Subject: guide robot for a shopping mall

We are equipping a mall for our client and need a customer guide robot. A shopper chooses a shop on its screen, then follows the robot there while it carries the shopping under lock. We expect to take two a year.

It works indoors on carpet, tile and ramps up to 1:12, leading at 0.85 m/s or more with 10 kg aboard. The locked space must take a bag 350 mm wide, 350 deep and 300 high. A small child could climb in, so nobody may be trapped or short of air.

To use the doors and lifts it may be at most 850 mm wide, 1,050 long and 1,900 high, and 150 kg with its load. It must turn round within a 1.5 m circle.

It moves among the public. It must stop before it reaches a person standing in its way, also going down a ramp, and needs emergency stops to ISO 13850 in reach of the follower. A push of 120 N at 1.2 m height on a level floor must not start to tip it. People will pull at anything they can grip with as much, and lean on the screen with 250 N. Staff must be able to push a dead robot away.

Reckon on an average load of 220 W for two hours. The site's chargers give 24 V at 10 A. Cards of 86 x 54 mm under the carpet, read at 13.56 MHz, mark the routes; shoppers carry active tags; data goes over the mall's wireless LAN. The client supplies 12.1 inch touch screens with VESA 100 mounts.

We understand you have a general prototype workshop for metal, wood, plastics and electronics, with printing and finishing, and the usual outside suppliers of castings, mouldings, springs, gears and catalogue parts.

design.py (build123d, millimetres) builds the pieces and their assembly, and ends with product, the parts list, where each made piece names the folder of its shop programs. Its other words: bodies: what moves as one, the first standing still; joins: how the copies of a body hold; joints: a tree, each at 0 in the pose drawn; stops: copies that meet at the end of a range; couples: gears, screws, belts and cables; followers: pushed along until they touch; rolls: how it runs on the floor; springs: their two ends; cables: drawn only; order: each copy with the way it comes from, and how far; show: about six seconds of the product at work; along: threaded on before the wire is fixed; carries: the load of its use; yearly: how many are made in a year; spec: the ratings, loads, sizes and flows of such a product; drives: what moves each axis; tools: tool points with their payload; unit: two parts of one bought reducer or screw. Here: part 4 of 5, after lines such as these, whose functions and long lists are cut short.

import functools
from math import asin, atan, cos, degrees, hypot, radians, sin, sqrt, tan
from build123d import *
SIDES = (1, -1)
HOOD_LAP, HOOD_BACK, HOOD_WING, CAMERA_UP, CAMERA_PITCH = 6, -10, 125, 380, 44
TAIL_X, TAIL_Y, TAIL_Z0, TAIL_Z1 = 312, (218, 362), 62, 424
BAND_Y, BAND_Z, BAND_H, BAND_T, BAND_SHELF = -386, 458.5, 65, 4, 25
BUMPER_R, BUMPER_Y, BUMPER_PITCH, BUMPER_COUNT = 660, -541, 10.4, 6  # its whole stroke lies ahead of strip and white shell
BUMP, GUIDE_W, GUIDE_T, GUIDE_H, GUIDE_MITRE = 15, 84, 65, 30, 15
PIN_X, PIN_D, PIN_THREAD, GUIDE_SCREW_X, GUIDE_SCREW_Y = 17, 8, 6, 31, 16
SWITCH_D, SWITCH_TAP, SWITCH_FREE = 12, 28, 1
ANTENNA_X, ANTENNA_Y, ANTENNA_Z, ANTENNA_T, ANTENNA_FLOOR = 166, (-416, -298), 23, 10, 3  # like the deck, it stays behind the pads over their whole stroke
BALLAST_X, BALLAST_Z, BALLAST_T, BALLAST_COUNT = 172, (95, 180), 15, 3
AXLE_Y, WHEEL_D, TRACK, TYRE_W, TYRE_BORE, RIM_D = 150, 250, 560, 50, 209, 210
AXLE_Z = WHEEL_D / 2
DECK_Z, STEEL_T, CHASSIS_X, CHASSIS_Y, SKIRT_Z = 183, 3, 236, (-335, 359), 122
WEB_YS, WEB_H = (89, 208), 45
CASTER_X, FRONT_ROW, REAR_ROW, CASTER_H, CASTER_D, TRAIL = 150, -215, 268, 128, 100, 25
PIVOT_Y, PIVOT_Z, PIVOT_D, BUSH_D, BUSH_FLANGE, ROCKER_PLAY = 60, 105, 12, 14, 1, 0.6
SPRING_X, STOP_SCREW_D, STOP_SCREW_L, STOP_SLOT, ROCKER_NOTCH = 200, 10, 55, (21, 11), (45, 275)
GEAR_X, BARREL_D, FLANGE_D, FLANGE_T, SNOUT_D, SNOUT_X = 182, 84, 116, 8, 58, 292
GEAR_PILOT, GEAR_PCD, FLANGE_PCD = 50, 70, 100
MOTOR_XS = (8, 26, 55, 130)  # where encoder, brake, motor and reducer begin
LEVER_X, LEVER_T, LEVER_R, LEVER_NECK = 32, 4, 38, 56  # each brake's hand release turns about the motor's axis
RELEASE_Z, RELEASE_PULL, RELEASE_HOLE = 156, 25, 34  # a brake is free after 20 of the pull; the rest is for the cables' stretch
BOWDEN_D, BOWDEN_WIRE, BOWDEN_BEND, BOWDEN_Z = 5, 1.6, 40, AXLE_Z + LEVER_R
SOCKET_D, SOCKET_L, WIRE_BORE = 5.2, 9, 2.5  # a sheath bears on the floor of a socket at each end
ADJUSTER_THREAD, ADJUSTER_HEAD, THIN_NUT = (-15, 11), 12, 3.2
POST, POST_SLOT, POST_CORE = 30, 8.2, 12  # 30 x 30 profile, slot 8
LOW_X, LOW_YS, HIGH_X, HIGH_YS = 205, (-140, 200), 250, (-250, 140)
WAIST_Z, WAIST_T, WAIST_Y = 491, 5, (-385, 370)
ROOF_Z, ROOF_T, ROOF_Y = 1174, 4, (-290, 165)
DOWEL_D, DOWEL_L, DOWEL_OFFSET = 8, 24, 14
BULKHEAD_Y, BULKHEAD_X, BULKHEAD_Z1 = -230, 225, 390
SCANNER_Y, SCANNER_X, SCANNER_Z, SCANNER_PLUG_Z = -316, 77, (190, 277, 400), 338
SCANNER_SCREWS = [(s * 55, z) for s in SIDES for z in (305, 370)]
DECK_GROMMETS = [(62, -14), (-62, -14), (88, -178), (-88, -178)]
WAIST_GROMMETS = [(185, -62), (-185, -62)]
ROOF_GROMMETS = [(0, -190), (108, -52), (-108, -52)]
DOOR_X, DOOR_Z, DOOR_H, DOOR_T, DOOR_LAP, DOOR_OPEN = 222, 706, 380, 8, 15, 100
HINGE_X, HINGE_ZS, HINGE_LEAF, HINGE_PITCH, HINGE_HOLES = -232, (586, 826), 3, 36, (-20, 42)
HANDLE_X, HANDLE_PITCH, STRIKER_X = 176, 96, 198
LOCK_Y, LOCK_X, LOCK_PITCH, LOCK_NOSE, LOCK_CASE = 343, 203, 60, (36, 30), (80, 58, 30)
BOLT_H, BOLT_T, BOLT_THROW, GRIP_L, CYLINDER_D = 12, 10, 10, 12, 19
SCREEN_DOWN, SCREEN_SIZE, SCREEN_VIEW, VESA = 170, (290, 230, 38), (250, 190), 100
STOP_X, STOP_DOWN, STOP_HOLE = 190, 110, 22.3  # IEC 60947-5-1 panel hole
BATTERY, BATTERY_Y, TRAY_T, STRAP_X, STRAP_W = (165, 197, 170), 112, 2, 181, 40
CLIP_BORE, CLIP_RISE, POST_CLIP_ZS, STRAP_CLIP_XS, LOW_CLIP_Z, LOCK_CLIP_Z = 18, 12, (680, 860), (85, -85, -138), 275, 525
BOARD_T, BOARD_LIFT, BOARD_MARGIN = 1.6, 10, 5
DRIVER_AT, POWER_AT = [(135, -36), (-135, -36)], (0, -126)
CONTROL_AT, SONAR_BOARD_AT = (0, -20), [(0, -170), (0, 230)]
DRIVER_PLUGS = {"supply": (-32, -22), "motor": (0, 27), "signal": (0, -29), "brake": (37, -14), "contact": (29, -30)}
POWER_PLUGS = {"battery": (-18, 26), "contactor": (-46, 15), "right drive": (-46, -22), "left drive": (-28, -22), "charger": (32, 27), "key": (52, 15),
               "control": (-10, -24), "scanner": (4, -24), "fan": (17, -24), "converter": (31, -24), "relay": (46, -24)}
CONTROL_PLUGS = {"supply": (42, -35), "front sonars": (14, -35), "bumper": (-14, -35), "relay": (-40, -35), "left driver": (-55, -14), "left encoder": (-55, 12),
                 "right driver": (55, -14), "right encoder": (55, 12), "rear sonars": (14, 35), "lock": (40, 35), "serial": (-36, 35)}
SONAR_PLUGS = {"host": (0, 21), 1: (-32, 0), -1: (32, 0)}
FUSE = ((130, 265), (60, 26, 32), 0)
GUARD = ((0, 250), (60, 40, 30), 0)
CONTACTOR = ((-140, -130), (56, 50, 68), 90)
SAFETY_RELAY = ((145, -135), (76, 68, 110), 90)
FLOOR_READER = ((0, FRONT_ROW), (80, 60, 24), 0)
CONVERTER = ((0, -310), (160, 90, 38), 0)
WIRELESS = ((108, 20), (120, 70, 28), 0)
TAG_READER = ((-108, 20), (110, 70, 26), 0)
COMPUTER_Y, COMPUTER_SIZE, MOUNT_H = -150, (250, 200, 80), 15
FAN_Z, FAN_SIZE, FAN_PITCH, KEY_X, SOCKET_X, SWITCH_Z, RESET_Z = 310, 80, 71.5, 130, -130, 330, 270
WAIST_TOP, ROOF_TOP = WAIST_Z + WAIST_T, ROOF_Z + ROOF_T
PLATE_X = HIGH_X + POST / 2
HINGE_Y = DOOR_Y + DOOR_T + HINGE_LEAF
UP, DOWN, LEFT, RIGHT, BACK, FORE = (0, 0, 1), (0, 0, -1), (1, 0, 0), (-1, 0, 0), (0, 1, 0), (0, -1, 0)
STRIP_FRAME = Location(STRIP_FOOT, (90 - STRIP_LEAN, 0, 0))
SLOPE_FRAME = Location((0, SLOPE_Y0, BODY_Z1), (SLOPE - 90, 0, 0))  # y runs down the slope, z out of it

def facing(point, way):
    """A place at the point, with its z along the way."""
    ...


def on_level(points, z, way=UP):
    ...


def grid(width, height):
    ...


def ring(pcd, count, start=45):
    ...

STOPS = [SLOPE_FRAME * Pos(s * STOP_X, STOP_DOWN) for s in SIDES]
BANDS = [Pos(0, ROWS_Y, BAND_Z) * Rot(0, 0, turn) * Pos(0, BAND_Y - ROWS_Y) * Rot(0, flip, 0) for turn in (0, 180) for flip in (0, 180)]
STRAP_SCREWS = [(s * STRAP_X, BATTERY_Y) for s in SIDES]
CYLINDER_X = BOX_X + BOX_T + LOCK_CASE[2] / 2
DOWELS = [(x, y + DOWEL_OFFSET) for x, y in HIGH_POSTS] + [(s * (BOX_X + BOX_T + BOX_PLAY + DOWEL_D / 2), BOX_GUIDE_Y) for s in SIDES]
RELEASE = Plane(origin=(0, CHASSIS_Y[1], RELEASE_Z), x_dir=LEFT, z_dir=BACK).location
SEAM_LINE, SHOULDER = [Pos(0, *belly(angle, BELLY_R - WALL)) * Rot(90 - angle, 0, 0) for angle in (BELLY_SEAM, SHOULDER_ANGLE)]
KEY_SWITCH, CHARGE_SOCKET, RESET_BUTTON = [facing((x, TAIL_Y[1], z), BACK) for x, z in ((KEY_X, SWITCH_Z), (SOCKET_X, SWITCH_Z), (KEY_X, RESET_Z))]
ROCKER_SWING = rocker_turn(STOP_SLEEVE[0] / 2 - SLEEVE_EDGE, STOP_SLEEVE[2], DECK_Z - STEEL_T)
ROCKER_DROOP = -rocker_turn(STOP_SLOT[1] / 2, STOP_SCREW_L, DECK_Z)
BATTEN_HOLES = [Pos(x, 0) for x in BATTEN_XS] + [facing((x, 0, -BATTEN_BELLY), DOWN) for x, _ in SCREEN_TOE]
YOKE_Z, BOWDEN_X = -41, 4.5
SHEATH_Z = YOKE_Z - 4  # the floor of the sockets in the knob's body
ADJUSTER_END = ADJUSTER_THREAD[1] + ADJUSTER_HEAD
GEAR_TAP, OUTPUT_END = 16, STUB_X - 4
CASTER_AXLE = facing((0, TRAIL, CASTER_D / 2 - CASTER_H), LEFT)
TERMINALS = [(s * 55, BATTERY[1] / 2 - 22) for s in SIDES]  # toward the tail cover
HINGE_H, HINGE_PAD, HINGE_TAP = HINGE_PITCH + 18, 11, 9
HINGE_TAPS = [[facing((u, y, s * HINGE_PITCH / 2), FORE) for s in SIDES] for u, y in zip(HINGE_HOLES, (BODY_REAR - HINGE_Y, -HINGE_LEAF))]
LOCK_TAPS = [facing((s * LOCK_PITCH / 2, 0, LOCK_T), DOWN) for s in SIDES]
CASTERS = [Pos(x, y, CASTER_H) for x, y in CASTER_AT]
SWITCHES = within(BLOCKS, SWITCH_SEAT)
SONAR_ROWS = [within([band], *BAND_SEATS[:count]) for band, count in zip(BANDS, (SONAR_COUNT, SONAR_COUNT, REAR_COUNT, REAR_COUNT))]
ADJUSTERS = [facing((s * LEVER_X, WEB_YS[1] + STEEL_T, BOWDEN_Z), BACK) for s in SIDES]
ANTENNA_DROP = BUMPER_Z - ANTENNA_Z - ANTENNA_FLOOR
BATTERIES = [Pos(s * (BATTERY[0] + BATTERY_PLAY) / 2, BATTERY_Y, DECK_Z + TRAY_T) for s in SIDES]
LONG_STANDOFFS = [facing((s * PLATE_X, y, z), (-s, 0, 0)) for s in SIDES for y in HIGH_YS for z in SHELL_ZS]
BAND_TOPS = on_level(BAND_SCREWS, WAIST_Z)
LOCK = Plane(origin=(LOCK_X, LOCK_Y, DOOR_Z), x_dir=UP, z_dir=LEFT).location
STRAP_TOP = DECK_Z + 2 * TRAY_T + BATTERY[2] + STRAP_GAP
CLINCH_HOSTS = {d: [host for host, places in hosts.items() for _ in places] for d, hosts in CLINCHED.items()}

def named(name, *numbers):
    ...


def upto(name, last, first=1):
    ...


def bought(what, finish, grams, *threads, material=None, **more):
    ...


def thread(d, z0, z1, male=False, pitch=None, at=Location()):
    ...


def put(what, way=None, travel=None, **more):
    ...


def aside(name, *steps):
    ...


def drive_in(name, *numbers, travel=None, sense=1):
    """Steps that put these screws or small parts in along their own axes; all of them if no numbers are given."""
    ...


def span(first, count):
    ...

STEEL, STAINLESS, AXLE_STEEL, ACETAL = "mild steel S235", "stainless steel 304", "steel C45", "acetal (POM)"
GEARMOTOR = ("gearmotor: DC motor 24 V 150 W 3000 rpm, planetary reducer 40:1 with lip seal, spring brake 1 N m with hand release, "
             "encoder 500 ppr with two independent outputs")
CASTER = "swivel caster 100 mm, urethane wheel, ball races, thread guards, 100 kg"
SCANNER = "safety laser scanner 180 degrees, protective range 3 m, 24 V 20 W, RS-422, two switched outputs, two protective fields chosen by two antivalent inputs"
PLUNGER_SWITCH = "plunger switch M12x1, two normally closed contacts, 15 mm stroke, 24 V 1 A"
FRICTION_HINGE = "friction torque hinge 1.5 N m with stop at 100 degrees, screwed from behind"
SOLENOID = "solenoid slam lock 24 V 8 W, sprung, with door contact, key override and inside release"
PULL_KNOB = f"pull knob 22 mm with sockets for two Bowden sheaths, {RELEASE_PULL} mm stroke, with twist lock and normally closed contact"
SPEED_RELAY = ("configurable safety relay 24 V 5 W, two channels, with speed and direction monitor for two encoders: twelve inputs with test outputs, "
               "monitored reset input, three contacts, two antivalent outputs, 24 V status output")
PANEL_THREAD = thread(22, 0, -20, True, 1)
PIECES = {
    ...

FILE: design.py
    "Adjuster nut": {"bought": "ISO4035 M6"},
    "Leaf washer": {"bought": "ISO7089 M4"},
    "Dowel": {"bought": f"ISO2338 {DOWEL_D}x{DOWEL_L}"},
    "Fan nut": {"bought": "ISO10511 M4"},
    "Cable clip": bought("self-adhesive cable clip with latch, for a bundle of 18 mm", "black plastic", 2, material="PA6"),
    "Axle nut": {"bought": "ISO7040 M16"},
    "Axle washer": {"bought": "ISO7089 M16"},
    "Bearing outer ring": {"bought": "BEARING 6204"},
    "Bearing inner ring": {"bought": "BEARING 6204"},
    "Circlip": bought("circlip DIN 472 47 x 1.75", "blackened steel", 7, material="spring steel", flexible=True),
    "Coupling key": bought("parallel key DIN 6885 A 5 x 5 x 16", "steel", 3),
    "Wheel key": bought("parallel key DIN 6885 A 6 x 6 x 18", "steel", 5),
    "Coupling": bought("jaw coupling 40 x 50 with clamp hubs, keyed bores 16, hard spider, 26 N m rated, 52 at peak", "aluminium", 150),
    "Reducer": bought(GEARMOTOR, "aluminium", 800, *[thread(5, 0, -GEAR_TAP, at=at) for at in on_level(ring(GEAR_PCD, 4, 0), GEAR_X)]),
    "Reducer output": bought(GEARMOTOR, "steel", 600),
    "Motor stator": bought(GEARMOTOR, "black paint", 1200),
    "Motor rotor": bought(GEARMOTOR, "copper", 700),
    "Brake": bought(GEARMOTOR, "zinc steel", 500),
    "Release lever": bought(GEARMOTOR, "zinc steel", 25),
    "Release body": bought(PULL_KNOB, "black plastic", 60, PANEL_THREAD),
    "Release knob": bought(PULL_KNOB, "yellow plastic", 25),
    "Cable adjuster": bought("Bowden cable adjuster M6, with a socket for a 5 mm sheath", "zinc steel", 8, thread(6, *ADJUSTER_THREAD[::-1], True)),
    "Encoder": bought(GEARMOTOR, "black plastic", 80),
    "Tyre": bought("solid rubber ring tyre 250 x 50 for a 210 rim", "dark grey rubber", 950, material="rubber NR"),
    "Caster plate": bought(CASTER, "zinc steel", 280),
    "Caster fork": bought(CASTER, "zinc steel", 260),
    "Caster wheel": bought(CASTER, "dark grey plastic", 220),
    "Rocker bush": bought("flanged plain bush 12 x 14 x 6", "light grey plastic", 1, material=ACETAL),
    "Rocker stop screw": bought(f"shoulder screw ISO 7379 {STOP_SCREW_D} x {STOP_SCREW_L} M8", "blackened steel", 50, thread(8, 0, -13, True)),
    "Bumper pin": bought("shoulder screw ISO 7379 8 x 80 M6", "blackened steel", 39, thread(PIN_THREAD, 0, -11, True)),
    "Bumper switch": bought(PLUNGER_SWITCH, "blackened steel", 42, thread(SWITCH_D, 0, 3 - SWITCH_TAP, True, 1)),
    "Switch plunger": bought(PLUNGER_SWITCH, "steel", 10),
    "T nut": bought("T-slot nut M5 with spring ball, for slot 8", "zinc steel", 9, thread(5, -0.6, -8.4)),
    "Board pillar": bought("hexagon spacer M3 x 10, male and female", "brass", 2, thread(3, 0, -5, True), thread(3, BOARD_LIFT, BOARD_LIFT - 6.6)),
    "Antenna pillar": bought("nylon hexagon spacer M4 x 55, male and female", "black plastic", 3, thread(4, 0, -5, True), thread(4, ANTENNA_DROP, ANTENNA_DROP - 8.8)),
    "Computer mount": bought("anti-vibration mount 15 x 15 M4, male and female", "black rubber", 8, thread(4, 0, -6, True), thread(4, MOUNT_H, MOUNT_H - 7)),
    "Panel nut": bought("panel nut M22 x 1", "black plastic", 4, thread(22, 0, 5, pitch=1)),
    "Grommet": bought("push-in cable grommet for a 30 mm hole", "black rubber", 4, material="rubber EPDM"),
    "Cable bush": bought("push-in nylon cable bush for an 8 mm hole", "black plastic", 0.3, material="PA6"),
    "Battery": bought("sealed lead battery 12 V 38 Ah", "dark grey plastic", 13000),
    "Main fuse": bought("fuse holder with 40 A fuse", "black plastic", 70),
    "Contactor": bought("DC contactor 24 V 60 A, suppressed coil 3 W, with mirror contact", "black plastic", 350),
    "Safety relay": bought(SPEED_RELAY, "yellow plastic", 500),
    "Battery guard": bought("low-voltage battery guard 24 V 20 A, which opens at 21 V", "blue plastic", 120),
    "Converter": bought("DC converter 24 V to 12 V 100 W", "aluminium", 600),
    "Computer": bought("fanless computer 12 V 40 W, with speaker amplifier 3 W into 8 ohm", "dark grey paint", 3200),
    "Touch screen": bought("touch screen 12.1 inch 12 V 12 W, VESA 100", "#0e1116 plastic", 2400, *[thread(4, 0, 10, at=at) for at in on_level(grid(VESA, VESA), 0)]),
    "Laser scanner": bought(SCANNER, "#5b9bd0 paint", 3700, *[thread(5, 0, -10, at=facing((x, BULKHEAD_Y, z), BACK)) for x, z in SCANNER_SCREWS]),
    "Scanner window": bought(SCANNER, "#0b0b0d plastic", 800),
    "Sonar": bought("electrostatic ultrasonic sensor 40 mm with driver, 12 V 0.3 W", "#9a7b3c paint", 19),
    "Camera": bought("camera with zoom lens, USB, 5 V 2 W", "black plastic", 280, *[thread(3, 0, -8, at=Pos(s * CAMERA_PITCH / 2, 0)) for s in SIDES]),
    "Floor antenna": bought("RFID loop antenna 13.56 MHz", "black plastic", 120),
    "Floor tag reader": bought("RFID reader 13.56 MHz, USB, 5 V 2 W", "grey plastic", 150),
    "Product tag reader": bought("RFID reader with antenna, USB, 5 V 1 W", "grey plastic", 70),
    "Customer tag reader": bought("active tag receiver, USB, 5 V 1 W", "grey plastic", 180),
    "Disc antenna": bought("ring antenna for active tags", "copper", 40),
    "Wireless unit": bought("wireless LAN bridge 12 V 5 W", "light grey plastic", 250),
    "Flat aerial": bought("flat adhesive wireless LAN aerial 50 x 50 x 5", "black plastic", 20),
    "Speaker": bought("speaker 66 mm 8 ohm 3 W", "black plastic", 110),
    "Microphone": bought("electret microphone 14 mm", "black plastic", 4),
    "Emergency stop button": bought("emergency stop button 22 mm, two normally closed contacts", "red plastic", 50, PANEL_THREAD),
    "Key switch": bought("key switch 22 mm, 24 V 16 A", "chrome", 70, PANEL_THREAD),
    "Charging socket": bought("charging socket 22 mm, 24 V 10 A, with a normally closed contact that the plug opens", "black plastic", 35, PANEL_THREAD),
    "Reset button": bought("flush push button 22 mm, one normally open contact, 24 V 1 A", "blue plastic", 30, PANEL_THREAD),
    "Fan": bought("fan 80 mm 24 V 2 W", "black plastic", 85),
    "Hinge base": bought(FRICTION_HINGE, "stainless steel", 150, *[thread(4, 0, -HINGE_TAP, at=at) for at in HINGE_TAPS[0]]),
    "Hinge leaf": bought(FRICTION_HINGE, "stainless steel", 120, *[thread(4, 0, -HINGE_TAP, at=at) for at in HINGE_TAPS[1]]),
    "Door handle": bought("bow handle 96 mm, M4", "stainless steel", 80, *[thread(4, 0, 10, at=Pos(s * HANDLE_PITCH / 2, 0)) for s in SIDES]),
    "Solenoid lock": bought(SOLENOID, "zinc steel", 420, *[thread(4, 0, -9, at=at) for at in LOCK_TAPS]),
    "Lock bolt": bought(SOLENOID, "stainless steel", 30),
}

HANDS = (("left", 1, 1), ("right", 2, -1))  # name, copy number, side
CASTER_NAMES = ("front left", "front right", "rear left", "rear right")
BUMPS = range(1, BUMPER_COUNT + 1)
BAND_NAMES = upto("Sonar band", 2) + upto("Rear sonar band", 2)
ROW_NUMBERS = [span(1 + sum(map(len, SONAR_ROWS[:k])), len(row)) for k, row in enumerate(SONAR_ROWS)]
BODIES = {
    "frame": ["Chassis-1"],
    **{f"{hand} wheel": [f"{name}-{n}" for name in ("Hub", "Tyre", "Axle", "Axle nut", "Axle washer", "Wheel key", "Coupling key", "Coupling", "Reducer output",
        "Inner spacer", "Hub spacer")]
       + named("Bearing inner ring", 2 * n - 1, 2 * n) for hand, n, _ in HANDS},
    **{f"{hand} rotor": named("Motor rotor", n) for hand, n, _ in HANDS},
    # The stop sleeves lie loose on their screws, inside the springs, and are counted to the rocker
    "rocker": ["Rocker-1", *upto("Rocker bush", 2), *upto("Stop sleeve", 2), *upto("Rocker stop screw", 2), *named("Caster plate", 3, 4),
               *upto("Rocker screw, thread lock", 8), *upto("Weld nut M8", 8), *upto("Stop nut", 2)],
    **{f"{where} fork": named("Caster fork", n) for n, where in enumerate(CASTER_NAMES, 1)},
    **{f"{where} caster wheel": named("Caster wheel", n) for n, where in enumerate(CASTER_NAMES, 1)},
    **{f"bumper {n}": [f"Bumper block-{n}", f"Bumper pad-{n}", *named("Bumper pin", 2 * n - 1, 2 * n)] for n in BUMPS},
    **{f"plunger {n}": named("Switch plunger", n) for n in BUMPS},
    "door": ["Door-1", "Striker-1", "Door handle-1", *upto("Hinge leaf", 2), *upto("Handle screw", 2), *upto("Leaf screw", 4), *upto("Leaf washer", 4)],
    "lock bolt": ["Lock bolt-1"],
    "release knob": ["Release knob-1"],
    **{f"{hand} release lever": named("Release lever", n) for hand, n, _ in HANDS},
}


def joint(name, kind, on, moves, place, axis, **more):
    return {"name": name, "type": kind, "on": on, "moves": moves, "at": list(place.position), "axis": list(axis), **more}


JOINTS = [
    *[joint(f"{hand} wheel", "hinge", "frame", f"{hand} wheel", Pos(s * TRACK / 2, AXLE_Y, AXLE_Z), LEFT) for hand, _, s in HANDS],
    *[joint(f"{hand} rotor", "hinge", "frame", f"{hand} rotor", Pos(s * MOTOR_XS[3], AXLE_Y, AXLE_Z), LEFT) for hand, _, s in HANDS],
    joint("rocker", "hinge", "frame", "rocker", Pos(0, PIVOT_Y, PIVOT_Z), LEFT, range=[-ROCKER_DROOP, ROCKER_SWING]),
    *[joint(f"{where} swivel", "hinge", "rocker" if "rear" in where else "frame", f"{where} fork", at, UP) for where, at in zip(CASTER_NAMES, CASTERS)],
    *[joint(f"{where} caster wheel", "hinge", f"{where} fork", f"{where} caster wheel", at * CASTER_AXLE, LEFT) for where, at in zip(CASTER_NAMES, CASTERS)],
    *[joint(f"{part} {n}", "slide", "frame", f"{part} {n}", at, at.z_axis.direction, range=[0, BUMP]) for part in ("bumper", "plunger")
      for n, at in zip(BUMPS, SWITCHES)],
    joint("door", "hinge", "frame", "door", Pos(HINGE_X, HINGE_Y, DOOR_Z), UP, range=[0, DOOR_OPEN], after={"lock": BOLT_THROW},
          holds_by=["Hinge base-1", "Hinge leaf-1"]),
    joint("lock", "slide", "frame", "lock bolt", LOCK, LEFT, range=[0, BOLT_THROW]),
    joint("brake release", "slide", "frame", "release knob", RELEASE, BACK, range=[0, RELEASE_PULL], holds_by=["Release body-1", "Release knob-1"]),
    *[joint(f"{hand} release lever", "hinge", "frame", f"{hand} release lever", Pos(s * LEVER_X, AXLE_Y, AXLE_Z), RIGHT) for hand, _, s in HANDS],
]


def joined(how, host, *guests):
    return [[guest, host, how] for guest in guests]


PANEL_LAPS, COVER_LAPS = named("Seam lap", 1, 2, 5, 6), named("Seam lap", 3, 4)
JOINS = [
    # MIG fillets of 3 mm and projection-welded nuts, all before the powder coat
    *joined("weld", "Chassis-1", "Caster bar-1", *upto("Cross web", 2), *upto("Gusset", 4), *upto("Weld nut M6", 8)),
    *joined("weld", "Caster bar-1", *upto("Gusset", 4)),
    *joined("weld", "Rocker-1", *upto("Weld nut M8", 8)),
    *[[f"Clinch nut M{d}-{n}", host, "press"] for d, hosts in CLINCH_HOSTS.items() for n, host in enumerate(hosts, 1)],
    *joined("press", "Rocker-1", *upto("Rocker bush", 2)),
    *[[f"Tyre-{n}", f"Hub-{n}", "press"] for n in (1, 2)],  # stretched on over a rubber adhesive, so glued as well
    *[[f"Circlip-{n}", f"Bearing housing-{n}", "snap"] for n in (1, 2)],
    *[[f"Coupling-{n}", f"{shaft}-{n}", "clamp"] for n in (1, 2) for shaft in ("Axle", "Reducer output")],
    *[[f"Bumper pad-{n}", f"Bumper block-{n}", "glue"] for n in BUMPS],
    *[join for band, numbers in zip(BAND_NAMES, ROW_NUMBERS) for join in joined("glue", band, *named("Sonar", *numbers))],
    *[[f"Band insert-{n + 1}", BAND_NAMES[n // 2], "press"] for n in range(len(BAND_TOPS))],
    *[[f"Standoff insert-{n}", host, "press"] for n, host in enumerate(upto("Long standoff", 8) + upto("Short standoff", 4), 1)],
    *joined("press", "Tower-1", *upto("Head insert", 2)),
    *joined("press", "Camera hood-1", *upto("Hood insert", 4)),
    *joined("press", "Slope batten-1", *upto("Batten insert", len(BATTEN_HOLES))),
    *joined("press", "Chassis-1", *upto("Grommet", 4)),

    *joined("press", "Waist plate-1", *named("Grommet", 5, 6), *upto("Dowel", len(DOWELS))),
    *joined("press", "Roof plate-1", *upto("Grommet", 9, 7), "Cable bush-3"),
    *[[f"Cable bush-{n}", f"Cross web-{n}", "press"] for n in (1, 2)],
    # ABS is bonded to ABS with a methacrylate adhesive, and to other materials with an elastic polyurethane
    *[join for hand, n, _ in HANDS for join in joined("glue", f"{hand.title()} shell-1", *upto("Long standoff", 4 * n, 4 * n - 3), f"Ear dome-{n}",
        f"{hand.title()} blister-1")],
    *[join for hand, n, _ in HANDS for join in joined("glue", f"{hand.title()} pod-1", *named("Short standoff", 2 * n - 1, 2 * n),
        *named("Pod stay", 2 * n - 1, 2 * n), f"Pod dome-{n}")],
    *joined("glue", "Battery strap-1", "Strap pad-1", *named("Battery pad", 5, 6), *upto("Cable clip", 3)),
    *joined("glue", "Battery tray-1", *upto("Battery pad", 4), "Battery pad-7"),
    *joined("glue", "Low post-3", "Cable clip-4"),
    *joined("glue", "High post-1", *named("Cable clip", 5, 6)),
    *joined("glue", "High post-2", *named("Cable clip", 7, 8)),
    *joined("glue", "High post-3", "Cable clip-9"),
    *joined("glue", "Slot liner-1", "Nose-1", *upto("Nose rib", 2)),
    *joined("glue", "Front panel-1", *upto("Front rib", 2), *upto("Eye dome", 2), "Camera hood-1", *PANEL_LAPS),
    *joined("glue", "Slope batten-1", *upto("Slope rib", 2)),
    *joined("glue", "Shoulder batten-1", *upto("Front rib", 2)),
    *joined("glue", "Camera hood-1", "Strip-1", "Window-1"),
    *joined("glue", "Roof cover-1", *upto("Roof spacer", 4), *upto("Flat aerial", 2), "Product tag reader-1", *COVER_LAPS),
    *joined("glue", "Tower-1", "Strip top-1", "Speaker-1"),
    *joined("glue", "Head cap-1", "Microphone-1"),
    *joined("glue", "Disc-1", "Pole-1", "Disc antenna-1", "Disc lid-1"),
    *joined("glue", "Pole foot-1", "Pole-1"),
    *joined("glue", "Antenna tray-1", "Floor antenna-1"),
    *joined("glue", "Box wrap-1", "Box side-1", "Lock side-1", *upto("Box foot", 4)),
    *joined("glue", "Rear panel-1", "Box wrap-1", "Box side-1", "Lock side-1", "Door seal-1", "Hinge angle-1"),
    *joined("glue", "Box side-1", "Hinge angle-1"),
]


def clinch(host):
    """The steps that press this sheet's nuts in."""
    numbers = {d: [n for n, name in enumerate(hosts, 1) if name == host] for d, hosts in CLINCH_HOSTS.items()}
    return [step for d in numbers if numbers[d] for step in drive_in(f"Clinch nut M{d}", *numbers[d])]


def with_nuts(host):
    return aside(f"{host} with nuts", put(host), *clinch(host))


def drive_steps(hand, n, s):
    out, inward, first = (s, 0, 0), (-s, 0, 0), 4 * n - 3
    rings = [[f"Bearing outer ring-{k}", f"Bearing inner ring-{k}"] for k in (2 * n - 1, 2 * n)]
    return [
        aside(f"{hand} axle", put(f"Axle-{n}"), put(f"Coupling key-{n}", UP, 20)),
        aside(f"{hand} drive", put(f"Bearing housing-{n}"), put(rings[0], out, 70), put(named("Outer spacer", n) + named("Inner spacer", n), out, 60),
              put(rings[1], out, 40),
              put(f"Circlip-{n}", out, 20), put(f"@{hand} axle", inward, 180), put(f"Coupling-{n}", inward, 70),
              put([f"{name}-{n}" for name in ("Reducer", "Reducer output", "Motor stator", "Motor rotor", "Brake", "Release lever", "Encoder")], inward, 50),
              *drive_in("Reducer screw", *span(first, 4))),
        put(f"@{hand} drive", out, 250), *drive_in("Flange screw", *span(first, 4)), put(f"Hub spacer-{n}", out, 80), put(f"Wheel key-{n}", UP, 20),
        aside(f"{hand} tyred hub", put(f"Hub-{n}"), put(f"Tyre-{n}", inward, 70)),
        put(f"@{hand} tyred hub", out, 110), put(f"Axle washer-{n}", out, 40), put(f"Axle nut-{n}", out, 40),
    ]


def block_steps(n):
    inward = SWITCHES[n - 1].z_axis.direction
    return [
        aside(f"padded block {n}", put(f"Bumper block-{n}"), put(f"Bumper pad-{n}", -inward, 20)),
        aside(f"bumper unit {n}", put(f"Bumper guide-{n}"), put(named("Bumper spring", 2 * n - 1, 2 * n), -inward, 30), put(f"@padded block {n}", -inward, 30),
              *drive_in("Bumper pin", 2 * n - 1, 2 * n, travel=100), put([f"Bumper switch-{n}", f"Switch plunger-{n}"], inward, 90)),
    ]


def standoff_steps(name, n, insert, way):
    return [aside(f"{name}-{n} with insert", put(f"{name}-{n}"), *drive_in("Standoff insert", insert)), put(f"@{name}-{n} with insert", way, 20)]


def mount_steps(hand, n, s):
    """The feet that carry a side are screwed to the open frame."""
    out, long = (s, 0, 0), span(4 * n - 3, 4)
    return [
        *[step for k in long for step in standoff_steps("Long standoff", k, k, out)], *drive_in("Cross screw", *long),
        *[step for stay in named("Pod stay", 2 * n - 1, 2 * n) for step in (with_nuts(stay), put(f"@{stay} with nuts", out, 200))], *drive_in("Stay screw", *long),
    ]


def side_steps(hand, n, s):
    out, title, short = (s, 0, 0), hand.title(), span(2 * n - 1, 2)
    return [
        aside(f"{hand} wheel cover", put(f"{title} pod-1"), *drive_in("Pod dome", n)),
        aside(f"{hand} side", put(f"{title} shell-1"), *drive_in("Ear dome", n), put(f"{title} blister-1", Vector(out) + OUT_OF_SLOPE, 60),
              *[step for k in short for step in standoff_steps("Short standoff", k, len(LONG_STANDOFFS) + k, out)], *drive_in("Pod screw", *short),
              put(f"@{hand} wheel cover", out, 200)),
        put(f"@{hand} side", out, 220),
    ]


DOOR_ASIDE = {name: [-2 * DOOR_X, DOOR_X, 0] for name in BODIES["door"]}  # the door stands open
OUT_OF_STRIP, OUT_OF_SLOPE = STRIP_FRAME.z_axis.direction, SLOPE_FRAME.z_axis.direction
BEHIND_SEAM, ALONG_SEAM = -SEAM_LINE.z_axis.direction, SEAM_LINE.y_axis.direction
# The frame is the shells' jig: ribs, standoffs and stays are screwed to it first, and each shell is then bonded to them, on shims in its seams.
# The leads are laid before the shells go on. For service, the box slides out after four screws in its front wall, and bares the computer, the camera's plate
# and the shells' screws; a pod then comes off alone for wheel, drive and boards.
# Cap, tower, pole and roof come off from outside, and so does the tail cover, for fuse and batteries.
ORDER = [
    put("Chassis-1"), *clinch("Chassis-1"), *drive_in("Weld nut M6"), put(upto("Gusset", 4), DOWN, 130), put(["Caster bar-1", *upto("Cross web", 2)], DOWN, 130),
    *drive_in("Cable bush", 1, 2),
    *[aside(f"adjuster {n}", put(f"Cable adjuster-{n}"), *drive_in("Adjuster nut", n, travel=25, sense=-1)) for n in (1, 2)],
    *[put(f"@adjuster {n}", BACK, 30) for n in (1, 2)],
    *drive_in("Adjuster nut", 3, 4), put(["Release body-1", "Release knob-1"], BACK, 70), *drive_in("Panel nut", 6, travel=65),
    aside("sprung rocker", put("Rocker-1"), *drive_in("Weld nut M8"), *drive_in("Rocker bush"), put("Rocker shaft-1", LEFT, 480), put(upto("Stop sleeve", 2), UP, 60),
          put(upto("Rocker spring", 2), UP, 60)),
    put("@sprung rocker", DOWN, 130), *drive_in("Shaft screw"), put(upto("Rocker stop screw", 2), UP, 90), *drive_in("Stop nut"),
    *[put([f"Caster {part}-{n}" for part in ("plate", "fork", "wheel")], DOWN, 80) for n in range(1, 5)],
    *drive_in("Caster screw, thread lock"), *drive_in("Rocker screw, thread lock"),
    *[step for hand in HANDS for step in drive_steps(*hand)],
    put("Floor tag reader-1", DOWN, 140), *drive_in("Unit screw", 1, 2),
    with_nuts("Bulkhead-1"), put("@Bulkhead-1 with nuts", UP, 30), *drive_in("Bulkhead screw"),
    put(["Laser scanner-1", "Scanner window-1"], FORE, 160), *drive_in("Scanner screw"),
    *[put(plate, FORE, 60) for plate in upto("Ballast plate", BALLAST_COUNT)], *drive_in("Ballast screw"),
    *drive_in("Grommet", *span(1, 4)), *drive_in("Board pillar", *span(1, 12)), put([*upto("Motor driver board", 2), "Power board-1"], UP, 220),
    *drive_in("Board screw", *span(1, 12)),
    put(["Main fuse-1", "Contactor-1", "Safety relay-1", "Battery guard-1"], UP, 220), *drive_in("Unit screw", *span(3, 8)),
    aside("padded tray", put("Battery tray-1"), *drive_in("Battery pad", *span(1, 4)), put("Battery pad-7", UP, 30)),
    put("@padded tray", UP, 220), put(upto("Battery", 2), UP, 220),
    aside("padded strap", put("Battery strap-1"), put("Strap pad-1", DOWN, 200), *drive_in("Battery pad", 5, 6), *drive_in("Cable clip", *span(1, 3))),
    put("@padded strap", UP, 220), *drive_in("Strap screw"),
    put(upto("Low post", 4), UP, 220), *drive_in("Post screw", *span(1, 4)), *drive_in("Cable clip", 4),
    put(upto("Tail stud", 2), BACK, 160), *drive_in("Cross screw", 9, 10),
    *[aside(f"sonar quarter {n + 1}", put(band), *drive_in("Band insert", 2 * n + 1, 2 * n + 2), *drive_in("Sonar", *ROW_NUMBERS[n], travel=40, sense=-1))
      for n, band in enumerate(BAND_NAMES)],
    aside("waist", put("Waist plate-1"), *drive_in("Dowel"), put(upto("High post", 4), UP, 30), *drive_in("Post screw", *span(5, 4)), *drive_in("Grommet", 5, 6),
          *drive_in("Board pillar", *span(13, 12)), put(["Control board-1", *upto("Sonar board", 2)], DOWN, 30), *drive_in("Board screw", *span(13, 12)),
          *[put(f"@sonar quarter {n}", DOWN, 80) for n in range(1, 5)], *drive_in("Band screw")),
    put("@waist", UP, 100), *drive_in("Post screw", *span(9, 4)),
    put("Converter-1", UP, 700), *drive_in("Unit screw", 11, 12), put(upto("Computer mount", 4), UP, 30), put("Computer-1", UP, 700), *drive_in("Computer screw"),
    put(named("T nut", 1, 3, 5, 7), UP, 560), put(named("T nut", 2, 4, 6, 8), UP, 230),
    *[step for hand in HANDS for step in mount_steps(*hand)],
    put(upto("Front rib", 2), FORE, 60), put(upto("Slope rib", 2), BACK, 260), *drive_in("Rib screw"),
    aside("batten", put("Slope batten-1"), *drive_in("Batten insert")), put("@batten", OUT_OF_SLOPE, 40),
    put("Shoulder batten-1", SHOULDER.z_axis.direction, 70),
    with_nuts("Brace-1"), put("@Brace-1 with nuts", UP, 700), *drive_in("Brace screw", *span(1, 4)),
    *drive_in("Cable clip", *span(5, 5)), with_nuts("Roof plate-1"), put("@Roof plate-1 with nuts", UP, 30),
    *drive_in("Post screw", *span(13, 4)), *drive_in("Brace screw", 5, 6), *drive_in("Grommet", *span(7, 3)), *drive_in("Cable bush", 3),
    put(["Wireless unit-1", "Customer tag reader-1"], UP, 40), *drive_in("Unit screw", *span(13, 4)),
    aside("screen", put("Touch screen-1"), put("Screen bracket-1", -OUT_OF_SLOPE, 60), *drive_in("Screen screw", *span(1, 4))),
    put("@screen", -SLOPE_FRAME.y_axis.direction, 320), *drive_in("Screen screw", 5, 6), *drive_in("Bracket screw"),
    aside("lined nose", put("Nose-1"), put("Slot liner-1", BACK, 320), put(upto("Nose rib", 2), BACK, 280)),
    put("@lined nose", FORE, 320), *drive_in("Nose screw"),
    *[step for n in BUMPS for step in block_steps(n)],
    aside("bumper", put("Bumper deck-1"), *[put(f"@bumper unit {n}", DOWN, 50) for n in BUMPS], *drive_in("Guide screw"), *drive_in("Antenna pillar")),
    put("@bumper", DOWN, 100), *drive_in("Bumper screw"),
    aside("antenna", put("Antenna tray-1"), put("Floor antenna-1", UP, 20)),
    put("@antenna", DOWN, 40), *drive_in("Antenna screw"),
    aside("glazed strip", put("Camera hood-1"), *drive_in("Hood insert"), put("Strip-1", OUT_OF_STRIP, 130), put("Window-1", OUT_OF_STRIP, 30)),
    aside("camera on plate", put("Camera plate-1"), put("Camera-1", -OUT_OF_STRIP, 70), *drive_in("Camera screw")),
    aside("front", put("Front panel-1"), put(PANEL_LAPS, BEHIND_SEAM, 30), put("@glazed strip", -OUT_OF_STRIP, 140), *drive_in("Eye dome"),
          put("@camera on plate", -OUT_OF_STRIP, 70), *drive_in("Plate screw")),
    put("@front", FORE, 260),
    aside("roof", put("Roof cover-1"), put(upto("Roof spacer", 4) + upto("Flat aerial", 2), DOWN, 320), put(COVER_LAPS, BEHIND_SEAM, 30),
          put("Product tag reader-1", -OUT_OF_SLOPE, 60),
          put(upto("Emergency stop button", 2), OUT_OF_SLOPE, 60), *drive_in("Panel nut", 1, 2, travel=55)),
    put("@roof", ALONG_SEAM, 350), *drive_in("Roof screw"), *drive_in("Batten screw"),
    *[step for hand in HANDS for step in side_steps(*hand)],
    aside("head", put("Tower-1"), *drive_in("Head insert"), put("Speaker-1", path=[[0, -85, 0], [0, 0, -250]]), put("Strip top-1", FORE, 110)),
    put("@head", UP, 200), *drive_in("Tower screw", travel=300),
    aside("cap", put("Head cap-1"), put("Microphone-1", path=[[0, -70, 0], [0, 0, -130]])),
    put("@cap", UP, 40), *drive_in("Cap screw"),
    aside("disc on pole", put("Pole foot-1"), put("Pole-1", UP, 50), put("Disc-1", UP, 20), put("Disc antenna-1", UP, 20), put("Disc lid-1", UP, 20)),
    put("@disc on pole", UP, 80), *drive_in("Pole screw"),
    aside("door frame", put("Rear panel-1"), put("Door seal-1", BACK, 20)),
    aside("locking side", put("Lock side-1"), put(["Solenoid lock-1", "Lock bolt-1"], LEFT, 50), *drive_in("Lock screw")),
    aside("door leaf", put("Door-1"), put("Door handle-1", BACK, 20), put("Striker-1", FORE, 20), *drive_in("Handle screw"),
          *[put([f"Hinge base-{n}", f"Hinge leaf-{n}"], BACK, 50) for n in (1, 2)], *drive_in("Leaf washer"), *drive_in("Leaf screw")),
    aside("box", put("Box wrap-1"), put(upto("Box foot", 4), DOWN, 20), put("Box side-1", RIGHT, 20), put("@locking side", LEFT, 50),
          put("@door frame", BACK, 30), put("Hinge angle-1", RIGHT, 50), put("@door leaf", BACK, 70, aside={"Lock bolt-1": [BOLT_THROW, 0, 0]}), *drive_in("Hinge screw")),
    put("@box", BACK, 430), put(upto("Box screw", 4), BACK, 450, aside=DOOR_ASIDE),
    aside("tail", put("Tail cover-1"), put("Fan-1", FORE, 160), *drive_in("Fan screw"), *drive_in("Fan nut"),
          put(["Key switch-1", "Charging socket-1", "Reset button-1"], BACK, 60), *drive_in("Panel nut", 3, 4, 5, travel=55)),
    put("@tail", BACK, 220), *drive_in("Tail screw"),
]

# ======== Wiring ========

# A lead's plugs are not drawn; it runs on to the board or case
CABLE_BEND = 3.2  # radius, in diameters
LANE = 6.2  # from the middle of a clip to the leads round it
RED, DARK, GREY, YELLOW = "red rubber", "black rubber", "grey rubber", "yellow rubber"


def cable(d, finish, *corners, bend=0):
    """A lead on straight runs, bent at each corner."""
    corners = [Vector(corner) for corner in corners]
    ways = [(b - a).normalized() for a, b in zip(corners, corners[1:])]
    points = [(corners[0], ways[0])]
    for corner, a, b in zip(corners[1:], ways, ways[1:]):
        back = (bend or CABLE_BEND * d) * tan(radians(a.get_angle(b)) / 2)
        points += [(corner - a * back, a), (corner + b * back, b)]
    points.append((corners[-1], ways[-1]))
    return {"d": d, "finish": finish, "through": [["frame", [round(v, 2) for v in at], [round(v, 4) for v in way]] for at, way in points]}


def level(z, *points):
    """The corners of a run at the height z, over or under the points."""
    return [(x, y, z) for x, y, *_ in points]


def bridge(d, finish, start, z, *points):
    """A lead between two plugs that face up or down, by way of the height z."""
    return cable(d, finish, start, *level(z, start, *points), points[-1])


def spots(place, *heights):
    return [tuple((place * Pos(0, 0, z)).position) for z in heights]


def power_plug(name, dx=0, dy=0):
    return POWER_AT[0] + POWER_PLUGS[name][0] + dx, POWER_AT[1] + POWER_PLUGS[name][1] + dy, DECK_Z + BOARD_LIFT + BOARD_T


def driver_plug(n, name):
    return DRIVER_AT[n - 1][0] + DRIVER_PLUGS[name][0], DRIVER_AT[n - 1][1] + DRIVER_PLUGS[name][1], DECK_Z + BOARD_LIFT + BOARD_T


def hanging_plug(board_at, plug):
    return board_at[0] - plug[0], board_at[1] + plug[1], WAIST_Z - BOARD_LIFT - BOARD_T


def control_plug(name):
    return hanging_plug(CONTROL_AT, CONTROL_PLUGS[name])


def terminal(unit, z, dx, dy):
    """On top of a boxed unit that stands at the height z."""
    return unit[0][0] + dx, unit[0][1] + dy, z + unit[1][2]


def beside(point, dx, dy):
    return point[0] + dx, point[1] + dy


def port(side, y, z, out):
    """From a socket in the computer's side, so high on it, to the corner that far out."""
    return [(side * (COMPUTER_SIZE[0] / 2 + run), y, WAIST_TOP + MOUNT_H + z) for run in (0, out)]


def lane(side, name):
    """A lead's place in the clips of a front post."""
    inward, rearward = {"middle": (0, 0), "inner": (1, 0), "outer": (-1, 0), "rear": (0, 1), "front": (0, -1)}[name]
    return side * (HIGH_X - inward * LANE), HIGH_YS[0] + POST / 2 + CLIP_RISE + rearward * LANE


def down_post(d, side, name, socket, z, *points):
    """A data lead that comes along the points, at the height z to a front post, and down it to the computer."""
    riser, (plug, corner) = lane(side, name), port(side, *socket, 30)
    return cable(d, GREY, *points, *level(z, points[-1], riser), *level(plug[2], riser), corner, plug)


def from_below(d, dx, dy, y, z, *points):
    """A data lead from the base, at the height z to the right grommet of the waist plate and on to the computer."""
    socket, corner = port(-1, y, 34, 22)
    riser = beside(WAIST_GROMMETS[1], dx, dy)
    return cable(d, GREY, *points, *level(z, points[-1], riser), *level(socket[2], riser), corner, socket)


def roof_unit(unit, side, dx):
    """From the front of a unit on the roof plate, down through the grommet before it."""
    x, y = beside(ROOF_GROMMETS[1 if side > 0 else 2], dx, 0)
    return [*level(ROOF_TOP + 18, (x, unit[0][1] - unit[1][1] / 2), (x, y)), (x, y, ROOF_Z - 20)]


def drive_leads(hand, n, s):
    """Down through the deck, over the rocker's shaft and under the front cross web. The encoder's second output has its own lead to the safety relay."""
    grommet, dip, web = DECK_GROMMETS[n - 1], AXLE_Z - 2, WEB_YS[0] + 12
    motor, brake, encoder, monitor = [beside(grommet, s * dx, dy) for dx, dy in ((6.5, 3), (-1, 8), (-7, 1), (-1, -7))]
    plug, relay = AXLE_Z + 27, RELAY[f"{hand} encoder"]
    return [
        bridge(7, RED, power_plug(f"{hand} drive"), 245 + 10 * s, (10, -80) if s > 0 else (-100, -94), driver_plug(n, "supply")),
        bridge(4.5, GREY, control_plug(f"{hand} driver"), 300, driver_plug(n, "signal")),
        cable(7, DARK, driver_plug(n, "motor"), *level(232, driver_plug(n, "motor"), motor), *level(dip, motor, (motor[0], AXLE_Y - 38))),
        cable(3, DARK, driver_plug(n, "brake"), *level(243, driver_plug(n, "brake"), brake), *level(dip, brake, (s * 50, PIVOT_Y), (s * 50, AXLE_Y - 35))),
        cable(4.5, GREY, *level(plug, (s * 19.5, AXLE_Y - 9), (s * 19.5, AXLE_Y - 25)), *level(dip, (s * 19.5, web), (s * 19.5, PIVOT_Y), encoder), (*encoder, 400),
              *level(440, control_plug(f"{hand} encoder")), control_plug(f"{hand} encoder")),
        cable(4, YELLOW, *level(plug, (s * 14.5, AXLE_Y - 9), (s * 14.5, AXLE_Y - 25)), *level(dip, (s * 14.5, web), (s * 14.5, 20), monitor),
              *level(280, monitor, (monitor[0] - s * 25, -70)), *level(330 - 12 * s, (95, relay[1] + 10), relay), relay),
    ]


def bowden(hand, n, s):
    """The sheath, from its socket in the knob's body to that in the adjuster, and the wire in it, from the knob to the lever."""
    near, far = [RELEASE * Pos(s * BOWDEN_X, 0, z) for z in (SHEATH_Z, SHEATH_Z - SOCKET_L - 14)], spots(ADJUSTERS[n - 1], ADJUSTER_END + 14, ADJUSTER_END - SOCKET_L)
    run = [*[tuple(place.position) for place in near], *far]
    wire = cable(BOWDEN_WIRE, "stainless steel", *spots(RELEASE * Pos(s * BOWDEN_X, 0), YOKE_Z), *run[1:3], (s * LEVER_X, AXLE_Y + 5, BOWDEN_Z), bend=BOWDEN_BEND)
    wire["through"].insert(1, ["frame", [round(v, 2) for v in run[0]], list(FORE)])
    wire["through"].insert(-1, ["frame", [round(v, 2) for v in spots(ADJUSTERS[n - 1], ADJUSTER_THREAD[0])[0]], list(FORE)])
    wire["through"][0][0], wire["through"][-1][0] = "release knob", f"{hand} release lever"
    return [cable(BOWDEN_D, DARK, *run, bend=BOWDEN_BEND), wire]


def chain(d, seats, near, far):
    """One lead of many cores, which drops a few at each part; drawn as short round leads from part to part"""
    return [cable(d, GREY, *spots(a, near, far), *spots(b, far, near)) for a, b in zip(seats, seats[1:])]


def sonar_leads(n):
    row = SONAR_ROWS[n]
    plug = hanging_plug(SONAR_BOARD_AT[n // 2], SONAR_PLUGS[-1 if row[0].position.X < 0 else 1])
    return [cable(3, GREY, plug, *level(BAND_Z, plug), *spots(row[0], -30, -14)), *chain(3, row, -14, -26)]


POLES = [tuple((battery * Pos(u, v, BATTERY[2] + 8)).position) for battery in BATTERIES for u, v in TERMINALS]
STOP_RISER, CONVERTER_RISER, LOCK_RISER = [beside(WAIST_GROMMETS[0], dx, dy) for dx, dy in ((5, 4), (-4, -4), (5, -5))]
LOCK_LEAD = (CYLINDER_X, LOCK_Y - LOCK_CASE[1] / 2, DOOR_Z)
LOCK_SLACK = [(CYLINDER_X, 180, DOOR_Z), (CYLINDER_X, 180, 610), (CYLINDER_X, LOCK_Y, 570)]  # lets the box out far enough to unplug it
OVER_STRAP, BESIDE_POST, BESIDE_BOX = STRAP_TOP + CLIP_RISE, LOW_X + POST / 2 + CLIP_RISE, PLATE_X + CLIP_RISE
READER_Z, READER_PLUGS = CASTER_H - FLOOR_READER[1][2] / 2, [beside(FLOOR_READER[0], 0, s * FLOOR_READER[1][1] / 2) for s in SIDES]
ANTENNA_LEAD = (0, ANTENNA_Y[1] - 25, ANTENNA_Z + ANTENNA_FLOOR + 5)
CONVERTER_IN, CONVERTER_OUT = terminal(CONVERTER, WAIST_TOP, 65, 0), [terminal(CONVERTER, WAIST_TOP, -65, dy) for dy in (-20, 0, 20)]
RELAY_PLUGS = (("release", "bumper", "contactor", "scanner"), ("supply", None, None, "reset"), ("right encoder", "control", "charger", "buttons"),
               ("left encoder", "right brake", None, "left brake"))
RELAY = {name: terminal(SAFETY_RELAY, DECK_Z, 14 * (i - 1.5), 18 * (j - 1.5)) for j, row in enumerate(RELAY_PLUGS) for i, name in enumerate(row) if name}
GUARD_IN, GUARD_OUT, GUARD_MINUS = [terminal(GUARD, DECK_Z, dx, dy) for dx, dy in ((20, -10), (0, 10), (-20, -10))]
BUMPER_RISER, LOOP_RISER, RELEASE_RISER = [beside(DECK_GROMMETS[2], dx, dy) for dx, dy in ((-6, 1), (3, -6), (4, 5))]
BUMPER_DROP = 132  # so far behind the switches, the leads pass the back of the bumper deck
BUMPER_DROPS = [spots(SWITCHES[k], BUMPER_DROP)[0] for k in (3, 2)]
KNOB_CONTACT = (0, CHASSIS_Y[1] + YOKE_Z + 10, RELEASE_Z + 11)
WIRELESS_SUPPLY, DISC_LEAD = roof_unit(WIRELESS, 1, 5), roof_unit(TAG_READER, -1, 5)
AERIAL_SOCKETS = {s: beside(WIRELESS[0], s * 40, -WIRELESS[1][1] / 2) for s in SIDES}

# Rails:
#   24 V battery, two 12 V 38 Ah in series, 40 A main fuse, to the power board on 6 mm2; its minus is bonded to the chassis
#   24 V drives, 25 A at peak: power board, contactor, power board, then a 15 A fuse and 2.5 mm2 to each motor driver board
#   24 V auxiliary, 6 A, by a 10 A fuse, the battery guard and the key switch: control board (3 A fuse), scanner (3 A), fan (1 A), converter (7 A), safety relay (1 A)
#   24 V charging, from an outside charger by the socket and a 15 A fuse, on 2.5 mm2
#   12 V 8 A from the converter: computer, touch screen and wireless unit
#   12 V 1 A and 5 V 1 A from the control board: sonars; encoders and logic
#   5 V from the computer's USB: camera and the three tag readers
# Each motor: its driver board's bridge (12 A), by the motor lead; the control board ramps it at 0.8 m/s2 at most.
#   Loaded, up a ramp of 1:12, that asks 96 N m of the 232 that keep the front casters down.
# Each brake: that board's high-side switch, in series with a contact of its own in the safety relay, by the brake lead.
# Each encoder: one output to the control board's counter inputs, by the grey lead; the other, which the safety relay supplies, to its speed monitor, by the yellow lead.
# Lock: the control board's low-side switch, by the lock lead, which is clipped outside the rear post, clear of the sliding box.
# Speaker: the computer's own amplifier, by the speaker lead.
# Battery: the control board measures it, and the robot turns home at 23 V; the guard cuts everything off at 21 V.
# Sonars: a sonar board for each row, by two ribbons. Bumper switches: one contact of each tells the control board where the touch is.
# The safety relay's inputs, each a loop from one of its test outputs by its own lead: both stop buttons; the bumper switches' other contacts, in series;
#   the brake release's contact; the charging socket's contact; the contactor's mirror contact; the reset button; and the control board's two dry contacts,
#   watchdog and back-off request. The scanner's lead brings its two switched outputs. The relay's 24 V status output goes to a divider on the control board.
# Its three contacts open the contactor's coil and both brakes' coils, with no program between. The contactor closes on precharged capacitors.
# The relay chooses the scanner's field from the two wheels' measured speeds, by two antivalent outputs in the scanner's lead; the scanner trips if they agree.
#   The short field is chosen only while neither wheel passes 0.05 m/s, from which the robot stops within the bumper's stroke.
#   The relay also trips over 1.05 m/s forward or 0.3 m/s backward, and if an encoder's signals fail.
# The long field reaches 1.8 m ahead of the bumper. From 0.98 m/s, with 0.15 s to react, the robot stops in 0.47 m on the level and in 0.95 m down a ramp of 1:12
#   (1.2 m if the tyres' grip is 0.5, not 0.6).
# When bumper or scanner has stopped it, the back-off request closes the contacts again for 100 mm, while both wheels turn only backward and under 0.1 m/s;
#   it drives on 2 s after bumper and field are clear. After any other trip, and after switching on, they stay open until the reset button is pressed and let go.
CABLES = [
    # Battery, fuse, contactor and the chassis' bond
    bridge(6, RED, POLES[0], 392, terminal(FUSE, DECK_Z, -20, 0)),
    bridge(6, DARK, POLES[1], 392, POLES[2]),
    cable(6, DARK, POLES[3], *level(395, POLES[3]), *level(OVER_STRAP, (POLES[3][0], 135), (POLES[3][0], -90), power_plug("battery", dx=3.6)),
          power_plug("battery", dx=3.6)),
    bridge(6, RED, terminal(FUSE, DECK_Z, 20, 0), LOW_CLIP_Z, (BESIDE_POST, 265), (BESIDE_POST, -5), (-21.6, -50), power_plug("battery", dx=-3.6)),
    *[bridge(6, RED, power_plug("contactor", dy=s * 3.6), 285, terminal(CONTACTOR, DECK_Z, 10, s * 14)) for s in SIDES],
    bridge(3, DARK, POLES[3], 378, (*beside(STRAP_SCREWS[1], 0, 3), DECK_Z + 2 * TRAY_T + 5)),
    *[lead for hand in HANDS for lead in drive_leads(*hand)],
    # Tail: battery guard, key switch, charging socket and fan
    cable(6, DARK, power_plug("key"), *level(OVER_STRAP, power_plug("key"), (88, -40), (88, 262)), (88, 262, 300), *level(270, GUARD_IN), GUARD_IN),
    cable(6, DARK, GUARD_OUT, *level(SWITCH_Z, GUARD_OUT, (60, 292), (KEY_X, 292)), *spots(KEY_SWITCH, -45)),
    bridge(3, DARK, GUARD_MINUS, 388, POLES[3]),
    cable(6, DARK, power_plug("charger"), *level(OVER_STRAP, power_plug("charger"), (-85, -40), (-85, 262)), (-85, 262, SWITCH_Z), *spots(CHARGE_SOCKET, -68, -45)),
    cable(3, DARK, power_plug("fan"), *level(410, power_plug("fan"), (80, -40)), *level(OVER_STRAP, (80, 40), (80, 240), (30, TAIL_Y[1] - 15)),
          (30, TAIL_Y[1] - 15, FAN_Z + FAN_SIZE / 2)),
    # Branches of the power board
    bridge(4, RED, power_plug("control"), 320, control_plug("supply")),
    cable(5, RED, power_plug("scanner"), *level(SCANNER_PLUG_Z, power_plug("scanner"), (power_plug("scanner")[0], BULKHEAD_Y))),
    cable(5, RED, power_plug("converter"), *level(350, power_plug("converter"), CONVERTER_RISER),
          *level(595, CONVERTER_RISER, (CONVERTER_RISER[0], -300), CONVERTER_IN), CONVERTER_IN),
    # Safety circuit
    bridge(4, YELLOW, power_plug("relay"), 310, RELAY["supply"]),
    bridge(4, YELLOW, RELAY["contactor"], 315, (152, -199), (-120, -199), terminal(CONTACTOR, DECK_Z, -12, 0)),
    bridge(4, YELLOW, RELAY["left brake"], 310, driver_plug(1, "contact")),
    bridge(4, YELLOW, RELAY["right brake"], 308, (138, -80), (-80, -80), driver_plug(2, "contact")),
    bridge(4, YELLOW, RELAY["control"], 335, control_plug("relay")),
    cable(5, YELLOW, RELAY["scanner"], *level(SCANNER_PLUG_Z + 8, RELAY["scanner"], (0, -208), (0, BULKHEAD_Y))),
    cable(4, YELLOW, RELAY["bumper"], *level(327, RELAY["bumper"], LOOP_RISER), *level(161, LOOP_RISER, BUMPER_DROPS[1]), *spots(SWITCHES[2], BUMPER_DROP, 18)),
    cable(3, YELLOW, RELAY["release"], *level(306, RELAY["release"], RELEASE_RISER), *level(BOWDEN_Z, RELEASE_RISER, (0, -70), (0, 235)),
          *level(KNOB_CONTACT[2] + 8, (0, 270), (0, KNOB_CONTACT[1] - 16)), KNOB_CONTACT),
    cable(3, YELLOW, *spots(RESET_BUTTON, -45, -65), *level(LOW_CLIP_Z + LANE, (BESIDE_POST, 280), (BESIDE_POST, -70)),
          *level(320, (180, -100), RELAY["reset"]), RELAY["reset"]),
    cable(3, YELLOW, *[(x, y, z + LANE) for x, y, z in spots(CHARGE_SOCKET, -45, -70)],
          *level(OVER_STRAP + LANE, (-85, 250), (-85, -75), RELAY["charger"]), RELAY["charger"]),
    cable(5, YELLOW, RELAY["buttons"], *level(335, RELAY["buttons"], STOP_RISER), *level(615, STOP_RISER, beside(lane(1, "outer"), 0, 60), lane(1, "outer")),
          *level(1030, lane(1, "outer"), (STOP_X, 60)), *spots(STOPS[0], -100, -45)),
    cable(5, YELLOW, *spots(STOPS[0], -45, -70), *spots(STOPS[1], -70, -45)),
    *[part for hand in HANDS for part in bowden(*hand)],
    # Bumper, sonars and lock
    cable(4, GREY, control_plug("bumper"), *level(365, control_plug("bumper"), (24, -72), (88, -100), BUMPER_RISER), *level(152, BUMPER_RISER, BUMPER_DROPS[0]),
          *spots(SWITCHES[3], BUMPER_DROP, 18)),
    *chain(3, SWITCHES, 18, 30),
    *[bridge(4.5, GREY, control_plug(f"{row} sonars"), 450, hanging_plug(at, SONAR_PLUGS["host"])) for row, at in zip(("front", "rear"), SONAR_BOARD_AT)],
    *[lead for n in range(len(BANDS)) for lead in sonar_leads(n)],
    cable(4, GREY, LOCK_LEAD, *LOCK_SLACK, *level(LOCK_CLIP_Z, (BESIDE_BOX, LOCK_Y), (BESIDE_BOX, LOCK_RISER[1]), LOCK_RISER),
          *level(422, LOCK_RISER, (90, 33), control_plug("lock")), control_plug("lock")),
    # Floor tags, scanner and control board to the computer
    cable(3, DARK, ANTENNA_LEAD, *level(52, ANTENNA_LEAD, (0, -295)), *level(READER_Z, (0, -295), READER_PLUGS[1])),
    from_below(4, -5, -4, -125, 400, *level(READER_Z, READER_PLUGS[0], (0, -140)), *level(152, (0, -140), DECK_GROMMETS[3]), (*DECK_GROMMETS[3], 300)),
    from_below(5, 5, -4, -105, 410, *level(SCANNER_PLUG_Z, (-4, BULKHEAD_Y), (-4, -195))),
    from_below(4.5, 0, 5, -60, 435, control_plug("serial")),
